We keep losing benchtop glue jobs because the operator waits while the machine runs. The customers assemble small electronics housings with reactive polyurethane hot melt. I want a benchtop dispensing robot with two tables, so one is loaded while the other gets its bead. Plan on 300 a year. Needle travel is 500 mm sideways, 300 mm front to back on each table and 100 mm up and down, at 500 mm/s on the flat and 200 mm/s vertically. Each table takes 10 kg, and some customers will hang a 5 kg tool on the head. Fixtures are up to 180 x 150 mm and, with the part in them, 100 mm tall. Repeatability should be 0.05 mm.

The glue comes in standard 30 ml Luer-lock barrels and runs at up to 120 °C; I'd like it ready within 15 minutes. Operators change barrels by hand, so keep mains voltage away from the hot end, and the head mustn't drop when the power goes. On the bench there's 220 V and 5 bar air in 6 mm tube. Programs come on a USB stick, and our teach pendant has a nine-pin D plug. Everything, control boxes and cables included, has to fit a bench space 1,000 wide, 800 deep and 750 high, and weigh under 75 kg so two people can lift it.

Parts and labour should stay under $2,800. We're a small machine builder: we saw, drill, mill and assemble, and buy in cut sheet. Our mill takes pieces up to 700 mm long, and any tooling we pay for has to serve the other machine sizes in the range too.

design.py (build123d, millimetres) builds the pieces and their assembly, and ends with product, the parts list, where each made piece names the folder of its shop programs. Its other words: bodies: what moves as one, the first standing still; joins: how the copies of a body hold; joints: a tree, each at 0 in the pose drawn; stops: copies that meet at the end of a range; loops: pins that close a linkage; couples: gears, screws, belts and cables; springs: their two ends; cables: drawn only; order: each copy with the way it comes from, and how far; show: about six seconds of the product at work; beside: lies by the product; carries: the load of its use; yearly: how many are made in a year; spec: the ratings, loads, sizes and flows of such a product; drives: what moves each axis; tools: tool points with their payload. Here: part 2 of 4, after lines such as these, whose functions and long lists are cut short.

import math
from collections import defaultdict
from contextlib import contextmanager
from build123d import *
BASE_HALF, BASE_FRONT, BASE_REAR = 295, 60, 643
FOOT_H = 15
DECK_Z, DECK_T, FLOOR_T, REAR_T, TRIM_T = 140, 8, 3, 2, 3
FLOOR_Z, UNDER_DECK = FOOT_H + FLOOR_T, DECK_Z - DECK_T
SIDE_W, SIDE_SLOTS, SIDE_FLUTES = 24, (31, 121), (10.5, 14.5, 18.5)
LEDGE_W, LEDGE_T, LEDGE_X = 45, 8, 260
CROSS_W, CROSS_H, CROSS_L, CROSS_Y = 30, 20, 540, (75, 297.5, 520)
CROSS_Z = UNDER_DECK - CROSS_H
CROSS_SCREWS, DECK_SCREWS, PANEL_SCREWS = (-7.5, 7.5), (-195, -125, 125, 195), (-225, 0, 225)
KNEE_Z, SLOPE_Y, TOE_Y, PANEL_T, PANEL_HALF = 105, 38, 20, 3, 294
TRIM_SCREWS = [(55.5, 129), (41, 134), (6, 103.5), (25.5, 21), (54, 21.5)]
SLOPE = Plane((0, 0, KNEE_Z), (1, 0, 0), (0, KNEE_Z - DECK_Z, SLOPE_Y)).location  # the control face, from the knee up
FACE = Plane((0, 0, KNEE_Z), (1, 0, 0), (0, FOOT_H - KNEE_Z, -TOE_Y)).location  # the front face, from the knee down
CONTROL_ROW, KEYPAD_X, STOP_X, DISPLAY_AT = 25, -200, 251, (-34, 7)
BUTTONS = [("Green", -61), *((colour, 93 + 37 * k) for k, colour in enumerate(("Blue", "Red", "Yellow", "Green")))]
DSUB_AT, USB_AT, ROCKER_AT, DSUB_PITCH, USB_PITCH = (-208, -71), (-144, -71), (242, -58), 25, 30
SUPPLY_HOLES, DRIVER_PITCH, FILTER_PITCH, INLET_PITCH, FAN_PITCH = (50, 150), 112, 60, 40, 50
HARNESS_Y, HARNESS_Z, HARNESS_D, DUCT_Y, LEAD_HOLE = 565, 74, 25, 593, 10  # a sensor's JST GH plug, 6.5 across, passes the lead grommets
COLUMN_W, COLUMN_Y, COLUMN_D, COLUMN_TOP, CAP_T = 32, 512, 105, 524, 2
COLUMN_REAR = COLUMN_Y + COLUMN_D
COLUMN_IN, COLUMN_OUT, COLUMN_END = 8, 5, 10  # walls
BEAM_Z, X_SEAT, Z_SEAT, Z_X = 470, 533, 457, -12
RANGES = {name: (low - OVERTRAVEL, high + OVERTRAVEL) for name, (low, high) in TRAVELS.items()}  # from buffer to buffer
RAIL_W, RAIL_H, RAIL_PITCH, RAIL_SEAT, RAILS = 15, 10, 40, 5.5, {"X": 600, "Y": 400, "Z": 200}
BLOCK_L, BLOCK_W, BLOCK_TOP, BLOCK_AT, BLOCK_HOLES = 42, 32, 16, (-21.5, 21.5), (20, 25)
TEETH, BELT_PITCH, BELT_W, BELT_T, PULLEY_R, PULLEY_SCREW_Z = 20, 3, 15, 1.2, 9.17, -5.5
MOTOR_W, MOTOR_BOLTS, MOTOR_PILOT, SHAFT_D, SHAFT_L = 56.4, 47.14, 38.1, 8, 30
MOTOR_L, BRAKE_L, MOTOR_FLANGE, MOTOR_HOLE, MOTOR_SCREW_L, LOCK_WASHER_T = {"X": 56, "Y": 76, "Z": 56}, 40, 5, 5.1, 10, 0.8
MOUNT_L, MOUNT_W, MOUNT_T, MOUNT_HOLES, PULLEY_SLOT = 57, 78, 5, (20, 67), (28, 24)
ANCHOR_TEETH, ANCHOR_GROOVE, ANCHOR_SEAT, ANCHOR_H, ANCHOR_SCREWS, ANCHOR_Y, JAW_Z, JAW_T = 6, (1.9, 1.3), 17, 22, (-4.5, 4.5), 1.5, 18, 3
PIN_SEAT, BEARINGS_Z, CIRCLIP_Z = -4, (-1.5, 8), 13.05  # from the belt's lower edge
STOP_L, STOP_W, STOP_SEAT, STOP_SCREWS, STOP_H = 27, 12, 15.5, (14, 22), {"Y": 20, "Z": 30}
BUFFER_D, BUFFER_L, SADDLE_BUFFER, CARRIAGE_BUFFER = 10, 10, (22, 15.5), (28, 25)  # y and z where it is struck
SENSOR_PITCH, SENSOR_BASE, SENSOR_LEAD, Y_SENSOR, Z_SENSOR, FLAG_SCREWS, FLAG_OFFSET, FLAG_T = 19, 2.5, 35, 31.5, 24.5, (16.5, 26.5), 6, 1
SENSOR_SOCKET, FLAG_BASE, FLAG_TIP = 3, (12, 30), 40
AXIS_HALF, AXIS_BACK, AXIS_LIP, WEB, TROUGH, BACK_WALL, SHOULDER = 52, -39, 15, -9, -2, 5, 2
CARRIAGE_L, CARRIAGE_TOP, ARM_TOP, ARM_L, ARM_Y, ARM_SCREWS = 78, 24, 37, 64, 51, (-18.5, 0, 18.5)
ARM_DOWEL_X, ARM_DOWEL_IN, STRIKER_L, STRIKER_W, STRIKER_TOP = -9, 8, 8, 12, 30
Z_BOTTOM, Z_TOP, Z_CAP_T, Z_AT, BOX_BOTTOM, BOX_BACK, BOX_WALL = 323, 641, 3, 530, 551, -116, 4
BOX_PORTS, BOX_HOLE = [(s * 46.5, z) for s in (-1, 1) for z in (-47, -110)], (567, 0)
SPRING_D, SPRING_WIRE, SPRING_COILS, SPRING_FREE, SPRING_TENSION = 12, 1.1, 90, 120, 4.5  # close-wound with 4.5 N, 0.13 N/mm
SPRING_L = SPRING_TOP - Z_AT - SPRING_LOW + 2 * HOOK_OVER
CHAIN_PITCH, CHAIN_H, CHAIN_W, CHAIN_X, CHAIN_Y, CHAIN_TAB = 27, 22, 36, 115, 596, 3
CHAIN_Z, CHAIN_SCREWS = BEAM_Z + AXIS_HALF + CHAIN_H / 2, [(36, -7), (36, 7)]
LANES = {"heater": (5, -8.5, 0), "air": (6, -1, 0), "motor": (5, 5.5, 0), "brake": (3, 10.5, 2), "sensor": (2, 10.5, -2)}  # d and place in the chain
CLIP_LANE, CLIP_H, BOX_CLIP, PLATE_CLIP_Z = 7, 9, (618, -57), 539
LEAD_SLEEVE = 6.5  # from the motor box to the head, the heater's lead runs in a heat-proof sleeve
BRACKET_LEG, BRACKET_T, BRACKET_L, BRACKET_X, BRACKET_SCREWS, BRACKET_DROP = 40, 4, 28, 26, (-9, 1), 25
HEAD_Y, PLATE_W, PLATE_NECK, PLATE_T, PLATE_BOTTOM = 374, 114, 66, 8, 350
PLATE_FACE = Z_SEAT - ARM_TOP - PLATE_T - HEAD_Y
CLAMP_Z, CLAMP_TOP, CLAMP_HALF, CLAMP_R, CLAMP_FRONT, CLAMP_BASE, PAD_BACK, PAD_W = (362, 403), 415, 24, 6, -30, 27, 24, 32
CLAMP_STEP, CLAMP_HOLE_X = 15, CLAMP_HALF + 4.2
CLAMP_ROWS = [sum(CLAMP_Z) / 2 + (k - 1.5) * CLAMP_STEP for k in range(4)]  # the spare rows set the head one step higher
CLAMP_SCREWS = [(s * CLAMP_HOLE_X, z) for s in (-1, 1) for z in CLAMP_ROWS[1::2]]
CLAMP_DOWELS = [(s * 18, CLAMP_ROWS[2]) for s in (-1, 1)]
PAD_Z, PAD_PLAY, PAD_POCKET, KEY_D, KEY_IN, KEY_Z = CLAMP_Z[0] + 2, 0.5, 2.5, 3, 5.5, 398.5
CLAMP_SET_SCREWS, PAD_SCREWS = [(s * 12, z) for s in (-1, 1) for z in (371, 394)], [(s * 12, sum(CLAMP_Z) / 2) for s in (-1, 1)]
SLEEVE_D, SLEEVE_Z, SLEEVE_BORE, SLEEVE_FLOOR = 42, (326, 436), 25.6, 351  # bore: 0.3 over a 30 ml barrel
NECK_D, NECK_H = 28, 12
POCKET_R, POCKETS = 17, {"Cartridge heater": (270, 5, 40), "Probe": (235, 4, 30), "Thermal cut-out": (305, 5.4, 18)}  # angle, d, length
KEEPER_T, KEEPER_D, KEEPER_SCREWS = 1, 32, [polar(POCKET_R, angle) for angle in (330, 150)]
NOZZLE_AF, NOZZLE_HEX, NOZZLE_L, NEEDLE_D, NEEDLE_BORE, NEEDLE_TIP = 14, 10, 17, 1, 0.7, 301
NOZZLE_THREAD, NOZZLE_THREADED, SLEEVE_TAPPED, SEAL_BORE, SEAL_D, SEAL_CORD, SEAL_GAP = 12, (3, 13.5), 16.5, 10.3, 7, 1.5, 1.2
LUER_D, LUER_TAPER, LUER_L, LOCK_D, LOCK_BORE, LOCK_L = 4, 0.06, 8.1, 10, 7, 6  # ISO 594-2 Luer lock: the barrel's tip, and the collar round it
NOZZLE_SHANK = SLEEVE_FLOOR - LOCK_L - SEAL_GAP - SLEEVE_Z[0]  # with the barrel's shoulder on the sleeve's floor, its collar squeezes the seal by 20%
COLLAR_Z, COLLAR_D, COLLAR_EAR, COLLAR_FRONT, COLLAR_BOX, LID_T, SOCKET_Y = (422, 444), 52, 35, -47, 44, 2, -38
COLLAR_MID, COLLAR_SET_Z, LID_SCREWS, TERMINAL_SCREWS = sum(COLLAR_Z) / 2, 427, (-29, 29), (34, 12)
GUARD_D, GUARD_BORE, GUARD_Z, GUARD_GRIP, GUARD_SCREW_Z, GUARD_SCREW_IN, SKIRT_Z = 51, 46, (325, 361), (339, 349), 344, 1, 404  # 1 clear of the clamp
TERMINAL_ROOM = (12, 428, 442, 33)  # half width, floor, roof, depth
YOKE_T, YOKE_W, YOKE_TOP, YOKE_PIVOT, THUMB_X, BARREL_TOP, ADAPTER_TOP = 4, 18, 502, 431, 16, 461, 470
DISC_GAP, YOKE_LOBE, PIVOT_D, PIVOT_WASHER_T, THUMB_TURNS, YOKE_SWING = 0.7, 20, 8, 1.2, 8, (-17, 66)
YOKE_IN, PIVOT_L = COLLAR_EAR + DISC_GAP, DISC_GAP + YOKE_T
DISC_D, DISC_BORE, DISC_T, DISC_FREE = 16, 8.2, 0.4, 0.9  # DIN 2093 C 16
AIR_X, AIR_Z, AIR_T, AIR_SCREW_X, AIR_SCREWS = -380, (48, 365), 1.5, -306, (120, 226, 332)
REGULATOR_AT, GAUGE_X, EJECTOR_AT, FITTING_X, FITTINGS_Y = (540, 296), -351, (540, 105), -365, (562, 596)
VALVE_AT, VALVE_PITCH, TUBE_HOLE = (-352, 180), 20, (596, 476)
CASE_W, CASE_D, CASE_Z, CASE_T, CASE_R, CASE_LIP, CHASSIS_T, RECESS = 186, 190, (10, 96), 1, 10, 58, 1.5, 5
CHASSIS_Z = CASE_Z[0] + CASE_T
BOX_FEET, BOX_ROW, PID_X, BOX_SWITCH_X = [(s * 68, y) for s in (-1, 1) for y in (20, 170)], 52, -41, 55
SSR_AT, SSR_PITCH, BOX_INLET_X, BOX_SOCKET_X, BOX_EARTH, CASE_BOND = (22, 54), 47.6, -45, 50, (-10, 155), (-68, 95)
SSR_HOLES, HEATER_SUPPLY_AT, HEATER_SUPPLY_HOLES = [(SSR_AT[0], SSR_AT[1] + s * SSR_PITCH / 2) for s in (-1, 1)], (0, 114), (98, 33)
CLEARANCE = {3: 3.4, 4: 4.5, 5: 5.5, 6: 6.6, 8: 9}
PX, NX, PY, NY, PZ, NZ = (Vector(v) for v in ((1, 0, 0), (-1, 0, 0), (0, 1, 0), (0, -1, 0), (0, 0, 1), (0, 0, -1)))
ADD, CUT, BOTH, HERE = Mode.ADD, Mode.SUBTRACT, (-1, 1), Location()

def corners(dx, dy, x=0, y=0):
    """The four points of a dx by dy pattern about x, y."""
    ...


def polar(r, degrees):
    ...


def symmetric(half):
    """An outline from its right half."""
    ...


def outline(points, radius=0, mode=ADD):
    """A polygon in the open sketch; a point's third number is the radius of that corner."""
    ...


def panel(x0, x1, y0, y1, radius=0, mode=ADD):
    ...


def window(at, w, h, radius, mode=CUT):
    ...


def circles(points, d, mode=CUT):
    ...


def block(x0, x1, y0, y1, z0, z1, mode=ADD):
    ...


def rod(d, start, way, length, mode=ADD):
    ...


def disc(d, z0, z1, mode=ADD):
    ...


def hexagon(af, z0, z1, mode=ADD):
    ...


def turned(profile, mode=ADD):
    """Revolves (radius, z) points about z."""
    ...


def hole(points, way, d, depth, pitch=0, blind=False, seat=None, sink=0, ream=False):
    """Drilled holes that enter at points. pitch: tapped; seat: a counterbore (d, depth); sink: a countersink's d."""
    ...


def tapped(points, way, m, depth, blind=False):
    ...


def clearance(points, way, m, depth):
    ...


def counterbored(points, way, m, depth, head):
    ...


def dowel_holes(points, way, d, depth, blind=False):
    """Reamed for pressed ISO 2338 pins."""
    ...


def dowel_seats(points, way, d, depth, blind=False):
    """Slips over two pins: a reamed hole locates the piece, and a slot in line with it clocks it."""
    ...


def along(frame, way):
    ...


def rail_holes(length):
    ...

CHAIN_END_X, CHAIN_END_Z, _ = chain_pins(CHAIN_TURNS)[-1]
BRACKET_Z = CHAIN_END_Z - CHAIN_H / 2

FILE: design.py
def motor_box_section():
    with BuildSketch(Plane.YZ.offset(BOX_BOTTOM)) as section:
        outline(symmetric([(AXIS_HALF, BOX_BACK, 2), (AXIS_HALF, AXIS_BACK), (AXIS_HALF - 3, AXIS_BACK), (AXIS_HALF - 3, BOX_BACK + BOX_WALL, 2)]), 0.5)
        circles(BOX_PORTS, 8, ADD)
    return section.sketch


def make_motor_box():
    with BuildPart() as part:
        extrude(motor_box_section(), Z_TOP - BOX_BOTTOM, dir=PX)
        for x, way in ((BOX_BOTTOM, PX), (Z_TOP, NX)):
            tapped([(x, y, z) for y, z in BOX_PORTS], way, 3, 8, blind=True)
        tapped([(BRACKET_Z - BRACKET_DROP, Z_X - BRACKET_X - x, BOX_BACK) for x in BRACKET_SCREWS], PZ, 4, BOX_WALL)
        hole([(*BOX_HOLE, BOX_BACK)], PZ, 18, BOX_WALL)
        tapped([(BOX_CLIP[0], -AXIS_HALF, BOX_CLIP[1])], PY, 3, 3)
    return part.part


def make_motor_box_floor():
    with BuildPart() as part:
        with BuildSketch(Plane.YZ):
            panel(-AXIS_HALF, AXIS_HALF, BOX_BACK, AXIS_BACK - 0.2, 2)
            circles(BOX_PORTS, CLEARANCE[3])
        extrude(amount=-CAP_T)
    return part.part


def make_chain_bracket():
    """A length of 40 x 40 x 4 angle, with its corner on the x axis."""
    with BuildPart() as part:
        with BuildSketch(Plane.YZ):
            outline([(0, 0), (BRACKET_LEG, 0), (BRACKET_LEG, BRACKET_T), (BRACKET_T, BRACKET_T), (BRACKET_T, BRACKET_LEG), (0, BRACKET_LEG)])
        extrude(amount=BRACKET_L / 2, both=True)
        tapped([(CHAIN_END_X + x - BRACKET_X, 0, CHAIN_Y + y - Z_SEAT + BOX_BACK) for x, y in CHAIN_SCREWS], PY, 4, BRACKET_T)
        clearance([(x, BRACKET_DROP, 0) for x in BRACKET_SCREWS], PZ, 4, BRACKET_T)
    return part.part


# ---------------------------------------------------------------- heated head
def make_tool_plate():
    with BuildPart() as part:
        with BuildSketch(Plane.XZ.offset(-PLATE_FACE)):
            outline(symmetric([(PLATE_NECK / 2, PLATE_BOTTOM), (PLATE_NECK / 2, Z_AT - ARM_L / 2, 14), (PLATE_W / 2, Z_AT - ARM_L / 2), (PLATE_W / 2, Z_AT + ARM_L / 2)]), 1.5)
        extrude(amount=-PLATE_T)
        counterbored([(s * ARM_Y, PLATE_FACE, Z_AT + z) for s in BOTH for z in ARM_SCREWS], PY, 5, PLATE_T, 5)
        tapped([(x, PLATE_FACE, z) for x, z in CLAMP_SCREWS], PY, 4, PLATE_T)
        dowel_holes([(x, PLATE_FACE, z) for x, z in CLAMP_DOWELS], PY, 4, PLATE_T)
        dowel_seats([(s * ARM_Y, PLATE_FACE + PLATE_T, Z_AT + ARM_DOWEL_X) for s in BOTH], NY, 4, 4.5, blind=True)
        tapped([(PLATE_W / 2, PLATE_FACE + PLATE_T / 2, PLATE_CLIP_Z)], NX, 3, 6, blind=True)
    return part.part


def make_head_clamp():
    """Four set screws squeeze the sleeve between two heat-break pads, which stand on the floor of the window."""
    thick = PLATE_FACE - CLAMP_BASE
    with BuildPart() as part:
        block(-PLATE_NECK / 2, PLATE_NECK / 2, CLAMP_BASE, PLATE_FACE, PLATE_BOTTOM, CLAMP_TOP)
        with BuildSketch(Plane.XY.offset(CLAMP_Z[0])):
            outline(symmetric([(CLAMP_HALF, CLAMP_FRONT, CLAMP_R), (CLAMP_HALF, CLAMP_BASE)]))
            Circle(SLEEVE_D / 2 + 0.7, mode=CUT)
        extrude(amount=CLAMP_Z[1] - CLAMP_Z[0])
        with BuildSketch(Plane.XY.offset(PAD_Z)):
            window((0, -PAD_PLAY / 2), SLEEVE_D + 2, 2 * PAD_BACK + PAD_PLAY, 5.5, ADD)
        extrude(amount=CLAMP_Z[1] - PAD_Z, mode=CUT)
        counterbored([(s * CLAMP_HOLE_X, CLAMP_BASE, z) for s in BOTH for z in CLAMP_ROWS], PY, 4, thick, 6)
        hole([(x, PLATE_FACE, z - up) for x, z in CLAMP_DOWELS for up in (0, CLAMP_STEP)], NY, 4.02, 7.5, blind=True, ream=True)
        tapped([(x, CLAMP_FRONT, z) for x, z in CLAMP_SET_SCREWS], PY, 5, -CLAMP_FRONT - PAD_BACK - PAD_PLAY)
        counterbored([(x, PLATE_FACE, z) for x, z in PAD_SCREWS], NY, 3, PLATE_FACE - PAD_BACK, 9)
    return part.part


def make_heat_break():
    """The rear one is screwed on, and the sleeve's pin rests in its notch; the set screws reach into the pockets of the front one."""
    with BuildPart() as part:
        with BuildSketch():
            panel(-PAD_W / 2, PAD_W / 2, 15, PAD_BACK)
            Circle(SLEEVE_D / 2, mode=CUT)
        extrude(amount=CLAMP_Z[1] - PAD_Z)
        block(-KEY_D / 2 - 0.1, KEY_D / 2 + 0.1, 0, PAD_BACK, KEY_Z - KEY_D / 2 - PAD_Z, CLAMP_Z[1] - PAD_Z, CUT)
        for x, z in CLAMP_SET_SCREWS:
            rod(5.6, (x, PAD_BACK, z - PAD_Z), NY, PAD_POCKET, CUT)
        tapped([(x, PAD_BACK, z - PAD_Z) for x, z in PAD_SCREWS], NY, 3, 8.5)
    return part.part


SLEEVE_L, SLEEVE_SEAT, SLEEVE_GROOVE = SLEEVE_Z[1] - SLEEVE_Z[0], SLEEVE_FLOOR - SLEEVE_Z[0], (4, 1.1, 0.5)


def make_heater_sleeve():
    """The barrel stands on the floor of the bore; the neck walls the leads off from the barrel and from drips."""
    r, bore, (z, width, deep), top, seal = SLEEVE_D / 2, SLEEVE_BORE / 2, SLEEVE_GROOVE, SLEEVE_L + NECK_H, SEAL_BORE / 2
    with BuildPart() as part:
        turned([(NOZZLE_THREAD / 2, 0), (r - 1, 0), (r, 1), (r, z), (r - deep, z), (r - deep, z + width), (r, z + width), (r, SLEEVE_L - 0.5), (r - 0.5, SLEEVE_L),
                (NECK_D / 2, SLEEVE_L), (NECK_D / 2, top), (bore + 0.5, top), (bore, top - 0.5), (bore, SLEEVE_SEAT),
                (seal + 0.5, SLEEVE_SEAT), (seal, SLEEVE_SEAT - 0.3), (seal, SLEEVE_TAPPED), (NOZZLE_THREAD / 2, SLEEVE_TAPPED)])
        dowel_holes([(0, r, KEY_Z - SLEEVE_Z[0])], NY, KEY_D, KEY_IN, blind=True)
        for angle, d, length in POCKETS.values():
            hole([(*polar(POCKET_R, angle), SLEEVE_L)], NZ, d + 0.1, length, blind=True)
        tapped([(x, y, SLEEVE_L) for x, y in KEEPER_SCREWS], NZ, 3, 7, blind=True)
        for s in BOTH:  # the tips of the yoke's screws hold the collar down
            hole([(s * r, 0, YOKE_PIVOT - SLEEVE_Z[0])], NX * s, 5.2, r - bore + 0.5)
        hole([(-r, 0, GUARD_SCREW_Z - SLEEVE_Z[0])], PX, 4.2, GUARD_SCREW_IN)  # the guard's screw rests here
    return part.part


def make_keeper_ring():
    """Overlaps heater, probe and cut-out, which lie in heat-conducting paste and pull out when it is off."""
    with BuildPart() as part:
        with BuildSketch():
            Circle(KEEPER_D / 2)
            circles(KEEPER_SCREWS, 5.6, ADD)
            circles(KEEPER_SCREWS, 3.2)
            circles([(0, 0)], NECK_D + 0.4)
        extrude(amount=KEEPER_T)
    return part.part


NOZZLE_BORE, NOZZLE_FLOOR, NOZZLE_TOP, NOZZLE_RELIEF, NEEDLE_HOLE = 4.6, -12, NOZZLE_SHANK + 3, 9.5, NEEDLE_D + 0.1
SPIGOT_R, PILOT_R = LOCK_BORE / 2 - 0.15, SEAL_BORE / 2 - 0.1
NOZZLE_STEM = [(SPIGOT_R - 0.4, NOZZLE_TOP), (SPIGOT_R, NOZZLE_TOP - 0.4), (SPIGOT_R, NOZZLE_SHANK), (PILOT_R, NOZZLE_SHANK),
               (PILOT_R, NOZZLE_THREADED[1]), (NOZZLE_THREAD / 2, NOZZLE_THREADED[1] - 1)]


def make_nozzle():
    """Its spigot carries the seal and enters the barrel's Luer-lock collar; the Luer tip hangs free in the bore, so nothing wedges."""
    relief, bore, needle = NOZZLE_THREADED[0], NOZZLE_BORE / 2, NEEDLE_HOLE / 2
    with BuildPart() as part:
        turned([*NOZZLE_STEM, (NOZZLE_THREAD / 2, relief), (NOZZLE_RELIEF / 2, relief), (NOZZLE_RELIEF / 2, 0), (8.2, 0), (8.2, -NOZZLE_HEX), (1.2, -NOZZLE_L),
                (needle, -NOZZLE_L), (needle, NOZZLE_FLOOR - 0.6 * (bore - needle)), (bore, NOZZLE_FLOOR), (bore, NOZZLE_TOP)])
        hexagon(NOZZLE_AF, -NOZZLE_L, NOZZLE_TOP, Mode.INTERSECT)
    return part.part


def make_collar():
    """Sits on the sleeve's rim; the leads run round the neck into the terminal box in front. The laminate keeps the socket near 50 C."""
    (low, high), (half, floor, roof, deep) = COLLAR_Z, TERMINAL_ROOM
    with BuildPart() as part:
        with BuildSketch(Plane.XY.offset(low)):
            outline(symmetric([(COLLAR_BOX / 2, COLLAR_FRONT), (COLLAR_BOX / 2, -17, 6), (30, -8, 5.5), (COLLAR_EAR, -8), (COLLAR_EAR, 8), (28, 8, 5.5), (13, COLLAR_D / 2, 12)]))
            Circle(SLEEVE_D / 2 - 1, mode=CUT)
        extrude(amount=high - low)
        disc(SLEEVE_D + 0.1, low, SLEEVE_Z[1], CUT)
        disc(GUARD_D, SKIRT_Z, low)  # the skirt covers the sleeve down to the clamp
        disc(GUARD_BORE, SKIRT_Z, low, CUT)
        with BuildSketch(Plane.XZ.offset(-COLLAR_FRONT)):
            panel(-half, half, floor, roof, 4.2)
        extrude(amount=-deep, mode=CUT)
        tapped([(x, COLLAR_FRONT, z) for x, z in corners(*TERMINAL_SCREWS, 0, COLLAR_MID)], PY, 3, 7, blind=True)
        tapped([(x, 0, high) for x in LID_SCREWS], NZ, 3, 7, blind=True)
        for s in BOTH:
            tapped([(s * COLLAR_EAR, 0, YOKE_PIVOT)], NX * s, 5, COLLAR_EAR - SLEEVE_D / 2 + 0.2)
        tapped([(0, COLLAR_D / 2, COLLAR_SET_Z)], NY, 4, 5.5)
        hole([(0, SOCKET_Y, low)], PZ, 12, 6, pitch=1)  # GX12 socket
    return part.part


def make_sleeve_guard():
    """Covers the sleeve below the clamp, and touches it only in a narrow band."""
    (low, high), (grip, top), r, bore, seat = GUARD_Z, GUARD_GRIP, GUARD_D / 2, GUARD_BORE / 2, SLEEVE_D / 2 + 0.05
    with BuildPart() as part:
        turned([(bore, low), (r, low), (r, high), (bore, high), (bore, top), (seat, top), (seat, grip), (bore, grip)])
        tapped([(-r, 0, GUARD_SCREW_Z)], PX, 4, r - SLEEVE_D / 2 + 0.5)
    return part.part


def make_collar_lid():
    with BuildPart() as part:
        with BuildSketch():
            outline(symmetric([(14, -COLLAR_D / 2, 12), (COLLAR_EAR - 1, -5, 3), (COLLAR_EAR - 1, 5, 3), (14, COLLAR_D / 2, 12)]))
            circles([(0, 0)], NECK_D + 1)
            circles([(x, 0) for x in LID_SCREWS], CLEARANCE[3])
        extrude(amount=LID_T)
    return part.part


def make_terminal_lid():
    with BuildPart() as part:
        with BuildSketch(Plane.XZ):
            RectangleRounded(COLLAR_BOX, COLLAR_Z[1] - COLLAR_Z[0], 1.5)
            circles(corners(*TERMINAL_SCREWS), CLEARANCE[3])
        extrude(amount=LID_T)
    return part.part


def make_yoke():
    """Swings forward on two bushes when the barrel is changed; two disc springs drag with about 0.3 N m against its weight's 0.08."""
    out = YOKE_IN + YOKE_T
    with BuildPart() as part:
        with BuildSketch(Plane.XZ):
            outline(symmetric([(out, YOKE_TOP, 2 * YOKE_T), (out, COLLAR_Z[0]), (YOKE_IN, COLLAR_Z[0]), (YOKE_IN, YOKE_TOP - YOKE_T, YOKE_T)]))
        extrude(amount=YOKE_W / 2, both=True)
        rod(PIVOT_D + 0.3, (-out, 0, YOKE_PIVOT), PX, 2 * out, CUT)
        with BuildSketch(Plane.XY.offset(YOKE_TOP)):
            outline(symmetric([(THUMB_X, -YOKE_LOBE, 6), (THUMB_X + 8, -YOKE_W / 2)]))  # makes up for the slot
        extrude(amount=-YOKE_T)
        with BuildSketch(Plane.XY.offset(YOKE_TOP)):
            with Locations((0, YOKE_W / 2)):
                SlotCenterToCenter(YOKE_W, 7, rotation=90)  # lets go of the air tube
        extrude(amount=-YOKE_T, mode=CUT)
        tapped([(s * THUMB_X, 0, YOKE_TOP) for s in BOTH], NZ, 3, YOKE_T)
    return part.part


# ---------------------------------------------------------------- air box and temperature box
def make_air_box():
    """A tray whose long flanges lap the column; x = 0 is its outer face."""
    t, (low, high), front, rear = AIR_T, AIR_Z, COLUMN_Y - AIR_T, COLUMN_REAR + AIR_T
    lap, depth, bend = -BASE_HALF - AIR_X, -BASE_HALF - COLUMN_W - AIR_X - 0.5, 2 * AIR_T
    with BuildPart() as part:
        with BuildSketch(Plane.XY.offset(low + bend)):
            outline([(lap, front), (0, front, bend), (0, rear, bend), (lap, rear), (lap, rear - t), (t, rear - t, t), (t, front + t, t), (lap, front + t)])
        extrude(amount=high - low - 2 * bend)
        with BuildSketch(Plane.XZ.offset(-front - bend)):
            outline([(depth, low), (0, low, bend), (0, high, bend), (depth, high), (depth, high - t), (t, high - t, t), (t, low + t, t), (depth, low + t)])
        extrude(amount=front - rear + 2 * bend)
        for y in (front, rear - t):
            block(bend + 0.5, lap, y, y + t, low, high)
        for z in (low, high - t):
            block(bend + 0.5, depth, front + t + 0.8, rear - t - 0.8, z, z + t)
        for z in AIR_SCREWS:
            rod(CLEARANCE[4], (AIR_SCREW_X - AIR_X, front, z), PY, rear - front, CUT)
        rod(16, (GAUGE_X - AIR_X, front, REGULATOR_AT[1]), PY, t, CUT)
        rod(30.5, (0, *REGULATOR_AT), PX, t, CUT)
        rod(10.3, (0, *EJECTOR_AT), PX, t, CUT)
        for y in FITTINGS_Y:
            rod(12.3, (FITTING_X - AIR_X, y, high), NZ, t, CUT)
        for s in BOTH:
            rod(CLEARANCE[3], (VALVE_AT[0] - AIR_X, rear, VALVE_AT[1] + s * VALVE_PITCH / 2), NY, t, CUT)
    return part.part


def make_temperature_case():
    half, (low, high), t, r = CASE_W / 2, CASE_Z, CASE_T, CASE_R
    with BuildPart() as part:
        with BuildSketch(Plane.XZ):
            outline(symmetric([(half, high, r + t), (half, low, r + t), (CASE_LIP, low), (CASE_LIP, low + t), (half - t, low + t, r), (half - t, high - t, r)]))
        extrude(amount=-CASE_D)
        with BuildSketch(Plane.XY.offset(low)):
            circles([*BOX_FEET, CASE_BOND], 5, ADD)
        extrude(amount=t, mode=CUT)
    return part.part


def make_temperature_chassis():
    t, front, rear, half = CHASSIS_T, RECESS, CASE_D - RECESS, CASE_W / 2 - CASE_T - 0.4
    with BuildPart() as part:
        with BuildSketch(Plane.YZ):
            outline([(front, 30), (front, CHASSIS_Z, 2 * t), (rear, CHASSIS_Z, 2 * t), (rear, 30), (rear - t, 30), (rear - t, CHASSIS_Z + t, t), (front + t, CHASSIS_Z + t, t), (front + t, 30)])
        extrude(amount=80, both=True)
        with BuildSketch(Plane.XZ.offset(-front - t), Plane.XZ.offset(-rear)):
            panel(-half, half, CHASSIS_Z + 2 * t + 0.5, CASE_Z[1] - CASE_T - 0.4, CASE_R)
        extrude(amount=t)
        with BuildSketch(Plane.XZ.offset(-front - t)):
            panel(PID_X - 22.5, PID_X + 22.5, BOX_ROW - 22.5, BOX_ROW + 22.5, 0.5)  # 1/16 DIN cut-out
            circles([(BOX_SWITCH_X, BOX_ROW)], 16.2, ADD)
        extrude(amount=t, mode=CUT)
        with BuildSketch(Plane.XZ.offset(-rear)):
            panel(BOX_INLET_X - 13.75, BOX_INLET_X + 13.75, BOX_ROW - 15.75, BOX_ROW + 15.75, 2)  # IEC 60320 C14 with fuse
            circles([(BOX_INLET_X + s * INLET_PITCH / 2, BOX_ROW) for s in BOTH], CLEARANCE[3], ADD)
            circles([(BOX_SOCKET_X, BOX_ROW)], 12.2, ADD)
            with Locations((10, 62)), GridLocations(8, 0, 5, 1):
                SlotOverall(40, 3, rotation=90)
        extrude(amount=t, mode=CUT)
        with BuildSketch(Plane.XY.offset(CHASSIS_Z)):
            with Locations((-20, 80)), GridLocations(8, 0, 5, 1):
                SlotOverall(60, 3, rotation=90)
        extrude(amount=t, mode=CUT)
        hole([(x, y, CHASSIS_Z) for x, y in [*BOX_FEET, CASE_BOND, *SSR_HOLES]], PZ, 5.4, t)
        hole([(x, y, CHASSIS_Z) for x, y in corners(*HEATER_SUPPLY_HOLES, *HEATER_SUPPLY_AT)], PZ, 4.2, t)
        hole([(*BOX_EARTH, CHASSIS_Z)], PZ, 4, t)
    return part.part


# ---------------------------------------------------------------- bought parts, to catalogue sizes
SCREW_HEADS = {"Cap": {3: (5.5, 3, 2.5), 4: (7, 4, 3), 5: (8.5, 5, 4), 6: (10, 6, 5), 8: (13, 8, 6)},  # d, height, key
               "Button": {3: (5.7, 1.65, 2), 4: (7.6, 2.2, 2.5), 5: (9.5, 2.75, 3)},
               "Countersunk": {3: (6.72, 0, 2), 4: (8.96, 0, 2.5), 5: (11.2, 0, 3)},
               "Set": {4: (4, 0, 2), 5: (5, 0, 2.5)}}
SCREW_STANDARDS = {"Cap": "ISO4762", "Button": "ISO7380", "Countersunk": "ISO10642", "Set": "ISO4026"}


def make_screw(kind, m, length):
    d, high, key = SCREW_HEADS[kind][m]
    r, rim = m / 2, d / 2
    head = {"Cap": [(r, 0), (rim, 0), (rim, 0.9 * high), (0.9 * rim, high)], "Set": [(r, 0)], "Countersunk": [(r, r - rim), (rim, 0)],
            "Button": [(r, 0), (rim, 0), (rim, 0.15 * high), (0.85 * rim, 0.55 * high), (0.5 * rim, high)]}[kind]
    with BuildPart() as part:
        turned([(0, -length), (0.78 * r, -length), (r, 0.12 * m - length), *head, (0, high)])
        hexagon(key, high - 0.45 * m, high, CUT)
    return part.part


def make_ring(bore, d, length):
    with BuildPart() as part:
        disc(d, 0, length)
        disc(bore, 0, length, CUT)
    return part.part


def make_nut(bore, af, length):
    with BuildPart() as part:
        hexagon(af, 0, length)
        disc(bore, 0, length, CUT)
    return part.part


def make_round(profile):
    with BuildPart() as part:
        turned(profile)
    return part.part


def make_z_spring():
    hook = SPRING_D - SPRING_WIRE
    with BuildPart() as part:
        disc(SPRING_D, hook / 2 + 2, SPRING_L - hook / 2 - 2)
        with Locations((0, 0, hook / 2), (0, 0, SPRING_L - hook / 2)):
            Torus(hook / 2, SPRING_WIRE / 2, rotation=(90, 0, 0))
        disc(SPRING_D - 2 * SPRING_WIRE, hook / 2 + 2, SPRING_L - hook / 2 - 2, CUT)
        block(-SPRING_D, SPRING_D, -SPRING_D, SPRING_D, 0, SPRING_L, Mode.INTERSECT)
    return part.part


def make_motor_screw():
    with BuildPart() as part:
        with Locations((0, 0, LOCK_WASHER_T)):
            add(make_screw("Cap", 4, MOTOR_SCREW_L))
        disc(8, 0, LOCK_WASHER_T)
    return part.part


def make_dowel(d, length):
    return make_round([(0, 0), (0.4 * d, 0), (d / 2, 0.1 * d), (d / 2, length - 0.1 * d), (0.4 * d, length), (0, length)])


def make_stud():
    return make_round([(0, 0), (2, 0), (2, 11.5), (1.55, 12), (0, 12)])


def make_clinch_nut():
    return make_round([(2, -0.9), (2.7, -0.9), (2.7, 0), (3.95, 0), (3.95, 2), (2, 2)])


def make_foot():
    return make_round([(0, -FOOT_H), (14, -FOOT_H), (17, 0), (4, 0), (4, 12), (0, 12)])


def make_box_foot():
    return make_round([(2.25, 0), (11, 0), (11, -6), (9, -CASE_Z[0]), (4.5, -CASE_Z[0]), (4.5, -4), (2.25, -4)])


def make_buffer():
    return make_round([(0, -6), (1.5, -6), (1.5, 0), (BUFFER_D / 2, 0), (BUFFER_D / 2, BUFFER_L), (0, BUFFER_L)])


GROMMETS = {"Box grommet": (18, BOX_WALL), "Harness grommet": (HARNESS_D, SIDE_W + COLUMN_IN), "Duct grommet": (HARNESS_D, COLUMN_IN), "Tube grommet": (9.5, COLUMN_OUT),
            "Y lead grommet": (LEAD_HOLE, DECK_T), "X lead grommet": (LEAD_HOLE, COLUMN_END), "Z lead grommet": (LEAD_HOLE, BACK_WALL)}  # hole, wall


def make_grommet(name):
    d, wall = GROMMETS[name]
    r, rubber = d / 2, min(d / 5, 1.5)
    return make_round([(r - rubber, -wall - 1.5), (r - 0.3, -wall - 1.5), (r + 0.8, -wall), (r, -wall), (r, 0), (r + rubber, 0), (r + rubber, 1.5), (r - rubber, 1.5)])


def make_cable_clip():
    """Grips the heater's lead and the air tube, which run along x."""
    with BuildPart() as part:
        pad(PLATE_T, 2 * CLIP_LANE + 10, 2, 0, CLIP_H)
        for s, d in zip(BOTH, (LANES["air"][0], LEAD_SLEEVE)):
            rod(d, (-PLATE_T / 2, s * CLIP_LANE, CLIP_H / 2), PX, PLATE_T, CUT)
        counterbored([(0, 0, CLIP_H)], NZ, 3, CLIP_H, 4)
    return part.part


def make_chain_grip():
    with BuildPart() as part:
        with BuildSketch(Plane.YZ.offset(42)):
            panel(5 - CHAIN_W / 2, CHAIN_W / 2 - 5, CHAIN_TAB - CHAIN_H / 2, 5)
            for d, y, z in LANES.values():
                circles([(y, z)], max(d, 3))
        extrude(amount=4)
    return part.part


def make_earth_lug():
    with BuildPart() as part:
        disc(8, 0, 0.8)
        block(0, 16, -2, 2, 0, 0.8)
        block(9, 16, -2, 2, 0, 4)
        disc(4.3, 0, 0.8, CUT)
    return part.part


def make_rail(length):
    with BuildPart() as part:
        with BuildSketch(Plane.YZ):
            outline(symmetric([(RAIL_W / 2, 0), (RAIL_W / 2, 6), (RAIL_W / 2 - 1, 7.2), (RAIL_W / 2, 8.4), (RAIL_W / 2, RAIL_H)]))
        extrude(amount=length / 2, both=True)
        hole([(x, 0, RAIL_H) for x in rail_holes(length)], NZ, 3.5, RAIL_H, seat=(6, RAIL_H - RAIL_SEAT))
    return part.part


def make_guide_block():
    with BuildPart() as part:
        block(-13.5, 13.5, -BLOCK_W / 2, BLOCK_W / 2, 4, BLOCK_TOP)
        block(-BLOCK_L / 2, BLOCK_L / 2, -15.5, 15.5, 4, BLOCK_TOP - 0.5)  # end caps and wipers
        block(-BLOCK_L, BLOCK_L, -RAIL_W / 2 - 0.03, RAIL_W / 2 + 0.03, 0, RAIL_H + 0.03, CUT)
        tapped([(x, y, BLOCK_TOP) for x, y in corners(*BLOCK_HOLES)], NZ, 3, 4.5)
    return part.part


def make_motor(length, brake=0):
    """NEMA 23: a flange with four plain holes, and the corners cut away behind it."""
    with BuildPart() as part:
        with BuildSketch():
            RectangleRounded(MOTOR_W, MOTOR_W, 4)
            circles(corners(MOTOR_BOLTS, MOTOR_BOLTS), MOTOR_HOLE)
        extrude(amount=-MOTOR_FLANGE)
        with BuildSketch(Plane.XY.offset(-length)):
            Rectangle(MOTOR_W, MOTOR_W)
            for corner in corners(MOTOR_W, MOTOR_W):
                window(corner, 19, 19, 4.8)
        extrude(amount=length - MOTOR_FLANGE)
        disc(MOTOR_PILOT, 0, 1.6)
        if brake:
            disc(50, -length - brake, -length)
            block(-27, -22, 0, 8, -length - brake / 2 - 4, -length - brake / 2 + 4)  # keyed socket
        block(-MOTOR_W / 2 - 6, -MOTOR_W / 2, -7, 7, 4 - length, 12 - length)  # keyed socket
        turned([(0, -48.05), (17.3, -48.05), (17.3, -11.95), (4.02, -11.95), (4.02, 2), (0, 2)], CUT)
    return part.part


def make_rotor():
    with BuildPart() as part:
        turned([(0, -48), (17, -48), (17, -12), (SHAFT_D / 2, -12), (SHAFT_D / 2, SHAFT_L - 0.5), (SHAFT_D / 2 - 0.5, SHAFT_L), (0, SHAFT_L)])
        block(SHAFT_D / 2 - 0.5, SHAFT_D, -4, 4, 5, SHAFT_L, CUT)
    return part.part


def toothed_rim():
    """Twenty HTD 3M teeth between two flanges; z = 0 is the belt's lower edge."""
    with BuildSketch(Plane.XY.offset(-0.5)) as teeth:
        Circle(PULLEY_R)
        with PolarLocations(PULLEY_R - 0.3, TEETH):
            Circle(0.95, mode=CUT)
    extrude(teeth.sketch, BELT_W + 1)
    disc(22, -1.5, -0.5)
    disc(22, BELT_W + 0.5, BELT_W + 1.5)


def make_pulley():
    with BuildPart() as part:
        toothed_rim()
        disc(18, -9.5, -1.5)
        disc(SHAFT_D + 0.02, -10, 17, CUT)
        for way in (PX, PY):
            rod(4, (0, 0, PULLEY_SCREW_Z), way, 10, CUT)
    return part.part


def make_idler():
    seat = 5.495  # 0.01 tight on the 685 bearings
    with BuildPart() as part:
        toothed_rim()
        turned([(0, -2), (seat, -2), (seat, BEARINGS_Z[0] + 5), (4.9, BEARINGS_Z[0] + 5), (4.9, BEARINGS_Z[1]), (seat, BEARINGS_Z[1]), (seat, 17), (0, 17)], CUT)
    return part.part


def make_idler_spacer():
    return make_ring(5.1, 6.5, BEARINGS_Z[1] - BEARINGS_Z[0] - 5)


def make_circlip():
    with BuildPart() as part:
        turned([(2.4, 0), (3.5, 0), (3.5, 0.6), (2.4, 0.6)])
        block(0, 4, -0.4, 0.4, 0, 1, CUT)
    return part.part


def make_belt(span):
    with BuildPart() as part:
        with BuildSketch():
            SlotCenterToCenter(span, 2 * (PULLEY_R + BELT_T))
            SlotCenterToCenter(span, 2 * PULLEY_R, mode=CUT)
        extrude(amount=BELT_W)
    return part.part


def chain_cheeks(pins, eyes, eye_x):
    """Inner cheeks with pins at x = 0, and outer cheeks with eyes at eye_x."""
    r, out, half = CHAIN_H / 2, CHAIN_W / 2, CHAIN_PITCH / 2
    for s in BOTH:
        if pins:
            rod(CHAIN_H, (0, s * (out - 5), 0), PY * s, 2.4)
            rod(7, (0, s * (out - 5), 0), PY * s, 5)
            block(0, half, s * (out - 5), s * (out - 2.6), -r, r)
        if eyes:
            rod(CHAIN_H, (eye_x, s * out, 0), NY * s, 2.4)
            block(eye_x - half, eye_x, s * (out - 2.4), s * out, -r, r)
            rod(7.2, (eye_x, s * out, 0), NY * s, 2.4, CUT)
        middle = half if pins else eye_x - half
        block(middle - 2, middle + 2, s * (out - 5), s * out, -r, r)
        block(middle - 6, middle + 6, 5.2 - out, out - 5.2, s * (r - 2), s * r)
        block(middle - 2, middle + 2, -out, out, s * (r - 2), s * r)


def make_chain_link():
    with BuildPart() as part:
        chain_cheeks(True, True, CHAIN_PITCH)
    return part.part

def make_chain_end(way):
    """way 1: the moving end, with pins; -1: the fixed end, with eyes."""
    r, out = CHAIN_H / 2, CHAIN_W / 2
    with BuildPart() as part:
        with BuildSketch(Plane.XZ):
            outline([(way * 13, -r), (way * 46, -r), (way * 46, 2), (way * 22, r), (way * 13, r)])
        extrude(amount=out, both=True)
        block(0, way * 46, 5 - out, out - 5, CHAIN_TAB - r, r, CUT)
        chain_cheeks(way > 0, way < 0, 0)
        clearance([(way * x, y, -r) for x, y in CHAIN_SCREWS], PZ, 4, CHAIN_TAB)
    return part.part


def make_home_sensor():
    with BuildPart() as part:
        with BuildSketch():
            SlotOverall(24, 6, rotation=90)
            circles([(0, s * SENSOR_PITCH / 2) for s in BOTH], 3.2)
        extrude(amount=SENSOR_BASE)
        for s in BOTH:
            block(-3, 3, s * 1.6, s * 6, 0, 13)
        block(-2.2, 2.2, -3.5, 3.5, -SENSOR_SOCKET, 0)  # keyed socket
    return part.part


def pad(w, h, radius, z0, z1, at=(0, 0), mode=ADD):
    with BuildSketch(Plane.XY.offset(z0)) as shape:
        window(at, w, h, radius, ADD)
    extrude(shape.sketch, z1 - z0, mode=mode)


def make_button_body():
    with BuildPart() as part:
        pad(20, 20, 1, 0, 4)
        disc(16, -14, 0)
        disc(14, -26, -14)
        pad(15.6, 15.6, 1, 1, 4, mode=CUT)
    return part.part


def make_button_cap():
    with BuildPart() as part:
        pad(15.5, 15.5, 1, 1, 8)
        chamfer(part.edges().group_by(Axis.Z)[-1], 0.6)
    return part.part


def make_stop_body():
    return make_round([(0, -36), (10, -36), (10, -14), (11, -14), (11, 0), (13, 0), (13, 9), (7, 9), (7, 2), (0, 2)])


def make_stop_mushroom():
    return make_round([(0, 2), (7, 2), (7, 12), (13.5, 13), (14.5, 15), (14.5, 20), (12.5, 22.5), (10, 23), (9.5, 22.3), (0, 23)])


def make_rocker_body():
    with BuildPart() as part:
        pad(34, 27, 1.5, 0, 2.5)
        pad(29.8, 21.8, 2.5, -20, 0)
        with BuildSketch(Plane.XZ):
            outline(symmetric([(15.5, -PANEL_T - 0.05), (14.5, -11)]))  # spring barbs
        extrude(amount=4, both=True)
        for s in BOTH:
            block(s * 12.6, s * 14, -5, 5, -16, -1, CUT)
        for x, y in corners(12, 10):
            block(x - 0.4, x + 0.4, y - 3, y + 3, -28, -20)
        pad(24, 18, 1, -3, 2.5, mode=CUT)
    return part.part


def make_rocker():
    with BuildPart() as part:
        with BuildSketch(Plane.XZ):
            outline([(-11.5, -3), (11.5, -3), (11.5, 3), (0, 4), (-11.5, 8.5)])
        extrude(amount=8.6, both=True)
    return part.part


def d_shape(w, h, z0, z1, mode=ADD):
    with BuildSketch(Plane.XY.offset(z0)) as shape:
        outline(symmetric([(w / 2, h / 2), (w / 2 - 0.18 * h, -h / 2)]), h / 4)
    extrude(shape.sketch, z1 - z0, mode=mode)


def make_pendant_socket():
    with BuildPart() as part:
        pad(31, 12.6, 1.5, 0, 0.8)
        pad(19, 10.8, 2.5, -8, 0)
        d_shape(17.6, 8.4, 0.8, 6)
        d_shape(16.6, 7.4, 0.8, 6, CUT)
        hole([(s * DSUB_PITCH / 2, 0, 0) for s in BOTH], PZ, 3.2, 0.8)
    return part.part


def make_pendant_insert():
    with BuildPart() as part:
        d_shape(16.6, 7.4, 0.8, 6.2)
        hole([((k - 4) * 1.385, 1.42 * (-1) ** k, 6.2) for k in range(9)], NZ, 1.1, 4)
    return part.part


def make_usb_socket():
    with BuildPart() as part:
        pad(38, 11, 5, -PANEL_T - 7, -PANEL_T)
        pad(16.4, 9.4, 2.5, -26, 0)
        block(-6.25, 6.25, -2.6, 2.6, -9, 0, CUT)
        block(-5.5, 5.5, 0.2, 2, -9, -0.5)
        tapped([(s * USB_PITCH / 2, 0, -PANEL_T) for s in BOTH], NZ, 3, 7)
    return part.part


def make_keypad():
    keys = [(-46, -10), (-34, -10), (-22, -10), (1, 9), (1, -3), (15, 3), (15, -9), (29, 9), (29, -3), (44, 3), (44, -9)]
    with BuildPart() as part:
        pad(114, 44, 1, 0, 0.6)
        pad(42, 36, 4, 0.6, 1, (DISPLAY_AT[0] + 1, 0))
        pad(62, 36, 4, 0.6, 1, (22, 0))
        for at in keys:
            pad(10, 8.5, 2, 1, 1.8, at)
        rod(3, (44, 13, 1), PZ, 0.6)
        pad(33, 15, 2, 0, 1, DISPLAY_AT, CUT)
    return part.part


def make_display():
    with BuildPart() as part:
        pad(33, 15, 2, -9, 1)
    return part.part


def make_inlet():
    with BuildPart() as part:
        pad(48, 34, 8, 0, 3)
        pad(27, 31, 2, -20, 0)
        pad(24, 16, 3, -14, 3, (0, 5), CUT)
        for x, y in ((-7, 3), (0, 7), (7, 3)):
            block(x - 1, x + 1, y - 2, y + 2, -28, -2)
        pad(22, 7, 1, 3, 4, (0, -10))  # fuse drawer
        clearance([(s * INLET_PITCH / 2, 0, 0) for s in BOTH], PZ, 3, 3)
    return part.part


def make_round_socket():
    return make_round([(0, -9), (6, -9), (6, 0), (7.2, 0), (7.2, 2), (5.5, 2), (5.5, 9), (0, 9)])


def make_round_plug():
    with BuildPart() as part:
        turned([(5.5, 2), (7, 2), (7, 8), (7.5, 8.5), (7.5, 13), (5.6, 14), (5.6, 16), (6.6, 17), (6.6, 21), (5.6, 21.5), (5.6, 27), (0, 27), (0, 9.6), (5.5, 9.6)])
        with Locations((0, 0, 11)), PolarLocations(7.8, 18):
            Cylinder(0.7, 6, mode=CUT)  # knurled ring
        pad(15, 5, 1, 22, 27)  # cord grip with its two screws
        for s in BOTH:
            rod(3, (s * 5.6, 0, 24.5), NY, 4)
    return part.part


def make_fan():
    with BuildPart() as part:
        with BuildSketch():
            RectangleRounded(60, 60, 4)
            Circle(28.5, mode=CUT)
            circles(corners(FAN_PITCH, FAN_PITCH), CLEARANCE[4])
        extrude(amount=25)
        disc(26, 0, 23)
        block(-29, 29, -1.5, 1.5, 0, 3)
        block(-1.5, 1.5, -29, 29, 0, 3)
        with Locations((0, 0, 13)), PolarLocations(19, 7):
            Box(15, 1.2, 18, rotation=(40, 0, 0))
    return part.part


def make_supply():
    with BuildPart() as part:
        block(-57.5, 57.5, -107.5, 107.5, 0, 30)
        block(-50, 50, -107.5, -92, 10, 30, CUT)
        rod(56, (15, 55, 28), PZ, 2, CUT)
        with Locations((0, -50, 30)), GridLocations(8, 0, 10, 1):
            Box(3, 40, 2, mode=CUT)
        tapped([(x, y, 0) for x, y in corners(*SUPPLY_HOLES)], PZ, 4, 6)
    return part.part


def make_supply_terminals():
    with BuildPart() as part:
        block(-44, 44, -107, -93, 10, 18)
        with Locations((0, -100, 21)), GridLocations(9.5, 0, 10, 1):
            Box(1.2, 14, 6)
    return part.part


def make_filter_terminals():
    with BuildPart() as part:
        pad(36, 52, 3, 25, 29)
    return part.part


def make_filter():
    with BuildPart() as part:
        pad(70, 14, 5, 0, 1)
        pad(46, 56, 3, 0, 25)
        clearance([(s * FILTER_PITCH / 2, 0, 0) for s in BOTH], PZ, 3, 1)
    return part.part


def make_driver():
    with BuildPart() as part:
        block(-59, 59, -37.5, 37.5, 0, 3)
        block(-51, 51, -37.5, 37.5, 3, 34)
        block(-44, -16, -47, -37.5, 8, 20)  # signal plug
        block(-4, 44, -47, -37.5, 8, 20)  # power and motor plug
        with Locations((0, 10, 34)), GridLocations(8, 0, 11, 1):
            Box(3, 40, 3, mode=CUT)
        clearance([(s * DRIVER_PITCH / 2, 0, 0) for s in BOTH], PZ, 3, 3)
    return part.part


def make_regulator():
    """z = 0 is the outer face of the air box; its ports point along x, the gauge's along -y."""
    port = AIR_X - GAUGE_X
    with BuildPart() as part:
        pad(40, 40, 5, -46, -AIR_T)
        disc(30, -AIR_T, 10)
        rod(12, (-30, 0, port), PX, 60)
        rod(4, (-30, 0, port), PX, 60, CUT)
        rod(9.7, (0, -20, port), PY, 9, CUT)  # G1/8
        rod(12, (0, 20, port), PY, 10)  # second outlet, to the ejector
        rod(3, (0, -20, port), PY, 50, CUT)
    return part.part


def make_regulator_knob():
    with BuildPart() as part:
        turned([(0, 10), (13, 10), (14.3, 13), (13.6, 38), (12.4, 39.5), (0, 39.5)])
        with Locations((0, 0, 30)), PolarLocations(14.6, 12):
            Cylinder(1.4, 22, mode=CUT)
    return part.part


def make_gauge():
    return make_round([(0, -17), (4.85, -17), (4.85, -9), (7, -9), (7, 1), (18, 1), (18, 17), (17, 18), (15.5, 18), (15.5, 13), (0, 13)])


def make_gauge_dial():
    with BuildPart() as part:
        disc(31, 13, 15)
        with Locations((0, 0, 15)), PolarLocations(12.5, 11, -45, 270, endpoint=True):
            Box(3.5, 0.6, 0.6, mode=CUT)
    return part.part


def make_gauge_pointer():
    with BuildPart() as part:
        disc(5, 15, 16.5)
        block(-4, 12, -0.6, 0.6, 15.6, 16.2)
    return part.part


def make_bulkhead():
    with BuildPart() as part:
        turned([(3, -18), (5.5, -18), (5.5, -9), (6, -9), (6, 13), (4.5, 13), (4.5, 16), (7, 16), (7, 18), (3, 18)])
        hexagon(17, 0, 7)
        disc(6, 0, 7, CUT)
    return part.part


def make_ejector():
    with BuildPart() as part:
        pad(24, 20, 2, -28, -AIR_T)
        turned([(0, -AIR_T), (5, -AIR_T), (5, 7), (3.5, 7), (3.5, 15), (2, 15), (2, 20), (4.6, 20), (4.6, 31), (0, 31)])
        rod(11, (0, 0, -16), PX, 24)
        rod(11, (0, 0, -16), PY, 22)
        rod(4, (-12, 0, -16), PX, 36, CUT)  # from the suction port to the exhaust
        rod(4, (0, 0, -16), PY, 22, CUT)  # driving air
    return part.part


def make_valve():
    with BuildPart() as part:
        block(-11, 11, -32, 0, -15, 15)
        block(-11, 11, -62, -32, -12, 12)  # coil
        rod(11, (0, -22, -27), PZ, 54)
        rod(11, (-14, -22, 0), PZ, 27)
        for x in (0, -14):
            rod(4, (x, -22, 27), NZ, 22 if x else 54, CUT)
        rod(3, (-14, -22, 7), PX, 14, CUT)
        tapped([(0, 0, s * VALVE_PITCH / 2) for s in BOTH], NY, 3, 8)
    return part.part


def make_controller():
    with BuildPart() as part:
        pad(48, 48, 3, 0, 6)
        pad(44.6, 44.6, 1, -60, 0)
        pad(40, 28, 1, 5, 6, (0, 6), CUT)
        for k in range(5):
            pad(6, 5, 1, 6, 6.6, (8.4 * (k - 2), -15))
    return part.part


def make_controller_display():
    with BuildPart() as part:
        pad(40, 28, 1, 5, 5.8, (0, 6))
    return part.part


def make_controller_clip():
    with BuildPart() as part:
        pad(50, 54, 2, -10, 0)
        pad(44.6, 44.6, 1, -10, 0, mode=CUT)
    return part.part


def make_heater_supply():
    """Potted, with the mains terminals at -x and the 24 V terminals at +x."""
    with BuildPart() as part:
        pad(109, 52, 2, 0, 3)
        pad(87, 52, 2, 3, 33.5)
        block(-53, 53, -10, 10, 3, 20)
        hole([(x, y, 0) for x, y in corners(*HEATER_SUPPLY_HOLES)], PZ, 3.5, 3)
    return part.part


def make_solid_state_relay():
    with BuildPart() as part:
        block(-22.5, 22.5, -29, 29, 0, 23)
        for s in BOTH:
            block(-5.5, 5.5, s * 18.5, s * 29, 3, 23, CUT)
        clearance([(0, s * SSR_PITCH / 2, 0) for s in BOTH], PZ, 4, 3)
    return part.part


BARREL_L = BARREL_TOP - SLEEVE_FLOOR


def make_barrel():
    lock = [(LOCK_BORE / 2, 0), (LOCK_BORE / 2, -LOCK_L), (LOCK_D / 2, -LOCK_L), (LOCK_D / 2, 0)]
    with BuildPart() as part:
        turned([(1, -LUER_L), (LUER_D / 2, -LUER_L), ((LUER_D + LUER_TAPER * LUER_L) / 2, 0), *lock, (8, 0), (12.65, 4), (12.65, BARREL_L - 3), (23, BARREL_L - 3),
                (23, BARREL_L), (11.25, BARREL_L), (11.25, 6), (1, 1.5)])
        block(-30, 30, -14, 14, -20, BARREL_L, Mode.INTERSECT)
    return part.part


def make_piston():
    return make_round([(0, 0), (11.25, 4), (11.25, 16), (10, 16), (10, 5), (0, 1.5)])


def make_adapter():
    """Twists on over the barrel's flange, which lies at z = 0."""
    top = ADAPTER_TOP - BARREL_TOP
    with BuildPart() as part:
        with BuildSketch(Plane.XZ):
            outline(symmetric([(6, top + 3), (13, top), (20, top), (30, 5), (30, -7), (18, -7), (18, -3), (24, -3), (24, 0)]))
        extrude(amount=8, both=True)
        turned([(0, -12), (11, -12), (11, -9), (9.65, -9), (9.65, -6.3), (11, -6.3), (11, 0), (15, 0), (15, 4), (4, top + 1), (4, 19), (5.8, 22), (5.8, 25), (3, 27), (2.4, 31), (0, 31)])
        disc(3, -12, 31, CUT)
    return part.part


def make_o_ring(bore, cord):
    with BuildPart() as part:
        Torus((bore + cord) / 2, cord / 2)
    return part.part


def make_disc_spring():
    """At its free height; the yoke's leg flattens it by 0.2, which takes 115 N (70 to 145 over the gap's tolerance)."""
    return make_round([(DISC_BORE / 2, 0), (DISC_D / 2, DISC_FREE - DISC_T), (DISC_D / 2, DISC_FREE), (DISC_BORE / 2, DISC_T)])


def make_thumb_screw():
    with BuildPart() as part:
        turned([(0, 0), (1.2, 0), (1.5, 0.3), (1.5, 50), (0, 50)])
        hexagon(5.5, 50, 52)
    return part.part


def make_thumb_knob():
    with BuildPart() as part:
        turned([(1.5, 46), (4, 46), (4, 50), (9, 51), (9, 56), (7.5, 57.5), (0, 57.5), (0, 50), (1.5, 50)])
        hexagon(5.5, 50, 52, CUT)
        with Locations((0, 0, 54)), PolarLocations(10.2, 6):
            Cylinder(2.8, 10, mode=CUT)
    return part.part


def make_cartridge(name):
    _, d, length = POCKETS[name]
    return make_round([(0, -length), (d / 2, -length), (d / 2, 0), (0, 0)])


# ---------------------------------------------------------------- assembly, in its order
PLACES, BODIES, JOINS, ORDER = defaultdict(list), defaultdict(list, frame=[]), [], []
JOINTS, COUPLES, STOPS, DRIVES, BENCHES = [], [], [], [], [ORDER]


def copy_of(piece, place, body):
    PLACES[piece].append(place)
    BODIES[body].append(f"{piece}-{len(PLACES[piece])}")
    return BODIES[body][-1]


def step(names, way=None, travel=60, **how):
    BENCHES[-1].append({"put": names, **({"from": tuple(way), "travel": travel} if way else {}), **how})
    return names


def put(piece, place, way=None, body="frame", travel=60, **how):
    return step([copy_of(piece, place, body)], way, travel, **how)[0]


def unit(pieces, place, way, body="frame", travel=60):
    return step([copy_of(piece, place, body) for piece in pieces], way, travel)


def facing(point, way):
    return Plane(point, z_dir=way).location


def screws(size, frame, points, way, body="frame", travel=45):
    """Screws whose heads bear at these points of the frame and look that way."""
    kind, thread = size.split()
    return step([copy_of(f"{kind} screw {thread}", frame * facing(p, way), body) for p in points], along(frame, way), travel)


def level(points, z):
    return [(x, y, z) for x, y in points]


@contextmanager
def aside(name, way, travel=120):
    """What is put inside is built on the bench, and then goes in as one."""
    BENCHES.append([])
    yield
    ORDER.append({"group": name, "steps": BENCHES.pop()})
    step([f"@{name}"], way, travel)


def panel_part(pieces, nut, place, wall, thick):
    names = unit(pieces, place, along(place, PZ))
    put(nut, place * Pos(0, 0, -wall - thick), along(place, NZ), travel=34)
    return names


def bush(piece, point, way, body="frame"):
    put(piece, facing(point, way), way, body, 40)


def dowels(piece, host, frame, points, way, body="frame"):
    """Pins that are pressed into the host until their inner ends lie at these points."""
    names = step([copy_of(piece, frame * facing(p, way), body) for p in points], along(frame, way), 30)
    JOINS.extend([name, host, "press"] for name in names)


def earth_point(sheet, place, wall):
    up = along(place, PZ)
    JOINS.append([put("Earth stud", place, -up), sheet, "press"])  # self-clinching: the sheet flows into its groove
    for piece, z in (("Earth lug", wall), ("Toothed washer", wall + 0.8), ("Nut M4", wall + 1.6)):
        put(piece, place * Pos(0, 0, z), up)


def build_base():
    put("Left side", Pos(-BASE_HALF, 0, 0))
    for y in CROSS_Y:
        put("Cross member", Pos(0, y, CROSS_Z), PZ)
    put("Right side", Pos(BASE_HALF, 0, 0), PX)
    screws("Cap M5x20", HERE, [(s * LEDGE_X, y + dy, UNDER_DECK - 8) for s in BOTH for y in CROSS_Y for dy in CROSS_SCREWS], PZ)
    with aside("control panel", NY):
        front = put("Front panel", HERE)
        for colour, x in BUTTONS:
            panel_part(["Button body", f"{colour} button"], "Button nut", SLOPE * Pos(x, CONTROL_ROW), PANEL_T, 5)
        panel_part(["Stop body", "Stop mushroom"], "Stop nut", SLOPE * Pos(STOP_X, CONTROL_ROW), PANEL_T, 5)
        keys = SLOPE * Pos(KEYPAD_X, CONTROL_ROW)
        keypad, _ = step([copy_of("Keypad", keys, "frame"), copy_of("Keypad display", keys * Pos(*DISPLAY_AT), "frame")], along(SLOPE, PZ))
        rocker, _ = unit(["Rocker body", "Rocker"], FACE * Pos(*ROCKER_AT), along(FACE, PZ))
        JOINS.extend([[keypad, front, "glue"], [rocker, front, "snap"]])  # the keypad is self-adhesive
        unit(["Pendant socket", "Pendant socket insert"], FACE * Pos(*DSUB_AT), along(FACE, PZ))
        screws("Button M3x6", FACE * Pos(*DSUB_AT), [(s * DSUB_PITCH / 2, 0, 0.8) for s in BOTH], PZ)
        put("USB socket", FACE * Pos(*USB_AT), along(FACE, NZ))
        screws("Button M3x8", FACE * Pos(*USB_AT), [(s * USB_PITCH / 2, 0, 0) for s in BOTH], PZ)
        for s, trim in zip(BOTH, ("Left trim", "Right trim")):
            put(trim, Pos(s * PANEL_HALF, 0, 0), PX * s)
            screws("Countersunk M3x10", HERE, [(s * (PANEL_HALF + TRIM_T), y, z) for y, z in TRIM_SCREWS], PX * s)
    screws("Cap M5x40", HERE, [(x, CROSS_Y[0] + CROSS_W / 2, CROSS_Z + CROSS_H / 2) for x in PANEL_SCREWS], PY)
    put("Deck", HERE, PZ)
    screws("Countersunk M5x16", HERE, [(x, y, DECK_Z) for x in DECK_SCREWS for y in CROSS_Y], PZ)


def build_guide(rail, frame, y, middle, at, fixed, moving):
    length, up = RAILS[rail], along(frame, PZ)
    put(f"{rail} rail", frame * Pos(middle, y), up, fixed)
    screws("Cap M3x10", frame, [(middle + x, y, RAIL_SEAT) for x in rail_holes(length)], PZ, fixed)
    run_on = lambda x: [tuple(along(frame, NX) * (at + x - middle + length / 2 + BLOCK_L / 2 + 1)), tuple(up * 60)]
    for x in reversed(BLOCK_AT):
        put("Guide block", frame * Pos(at + x, y), None, moving, path=run_on(x))


def build_drive(name, frame, belt, motor_x, idler_x, clamp_x, back, fixed, moving, **rating):
    """Motor on its slotted mount behind the face at back, pulley, idler, belt and belt clamp."""
    up, kind, lane, rotor_body, idler_body = along(frame, PZ), name[0], frame * Pos(0, *belt), f"{name} rotor", f"{name} idler"
    mount, wheel, idle, clamp = frame * Pos(motor_x, belt[0], back - MOUNT_T), lane * Pos(motor_x, 0), lane * Pos(idler_x, 0), lane * Pos(clamp_x, 0)
    with aside(f"{name} motor", -up):
        motor = step([copy_of(f"{kind} motor", mount, fixed), copy_of(f"{kind} motor rotor", mount, rotor_body)])
        put("Motor mount", mount, up, fixed)
        step([copy_of("Motor screw", mount * facing(p, NZ), fixed) for p in level(corners(MOTOR_BOLTS, MOTOR_BOLTS), -MOTOR_FLANGE)], -up, 110)
        pulley = put("Pulley", wheel, up, rotor_body)
        screws("Set M4x5", wheel, [(SHAFT_D / 2 + 4.5, 0, PULLEY_SCREW_Z)], PX, rotor_body)
        screws("Set M4x5", wheel, [(0, SHAFT_D / 2 + 5, PULLEY_SCREW_Z)], PY, rotor_body)
    screws("Cap M4x12", mount, level(corners(*MOUNT_HOLES), 0), NZ, fixed)
    put("Idler pin", idle * Pos(0, 0, PIN_SEAT), up, fixed)
    # The slack belt is hooked over the pulley, and the idler goes down on its pin inside the other bight, with the motor slid in: no flange is climbed.
    band = put(f"{kind} belt", lane * Pos((motor_x + idler_x) / 2, 0), None, fixed, in_place="wound")
    with aside(f"{name} idler", up):
        idler = put("Idler", idle, None, idler_body)
        for z, way in zip(BEARINGS_Z, (-up, up)):
            outer, _ = step([copy_of("Bearing outer ring", idle * Pos(0, 0, z), idler_body), copy_of("Bearing inner ring", idle * Pos(0, 0, z), fixed)], way)
            JOINS.append([outer, idler, "press"])
            if z < 0:
                put("Idler spacer", idle * Pos(0, 0, z + 5), up, fixed)
    put("Circlip", idle * Pos(0, 0, CIRCLIP_Z), up, fixed)
    anchor = put("Belt anchor", clamp, None, moving, path=[tuple(along(frame, PY) * 2), tuple(up * 60)])
    put("Belt jaw", clamp, up, moving)
    screws("Countersunk M3x10", clamp, [(x, -PULLEY_R - BELT_T - JAW_T, JAW_Z) for x in ANCHOR_SCREWS], NY, moving)
    JOINTS.append({"name": name, "type": "slide", "on": fixed, "moves": moving, "at": clamp.position, "axis": along(frame, PX), "range": RANGES[name]})
    for body, place in ((rotor_body, wheel), (idler_body, idle)):
        JOINTS.append({"name": body, "type": "hinge", "on": fixed, "moves": body, "at": place.position, "axis": up})
    COUPLES.append({"follows": rotor_body, "drive": name, "ratio": 360 / (TEETH * BELT_PITCH), "between": [anchor, pulley], "belt": band})
    COUPLES.append({"follows": idler_body, "drive": rotor_body, "between": [idler, pulley], "belt": band})
    DRIVES.append({"joint": name, "by": motor, **rating})  # peak: holding torque on the 9.55 pitch radius; rated: the estimated torque at full speed


def build_stops(name, frame, piece, at, stops, striker, fixed):
    for (face, s), end in zip(stops, RANGES[name]):
        place = frame * Pos(face, at[0]) * Rot(0, 0, 90 - 90 * s)
        with aside(f"{name} stop at {end}", along(frame, PZ)):
            put(piece, place, None, fixed)
            buffer = put("Buffer", place * facing((0, 0, at[1]), NX), along(place, NX), fixed)
        screws("Cap M3x20", place, [(x, 0, STOP_SEAT) for x in STOP_SCREWS], PZ, fixed)
        STOPS.append({"joint": name, "at": end, "between": [striker, buffer]})
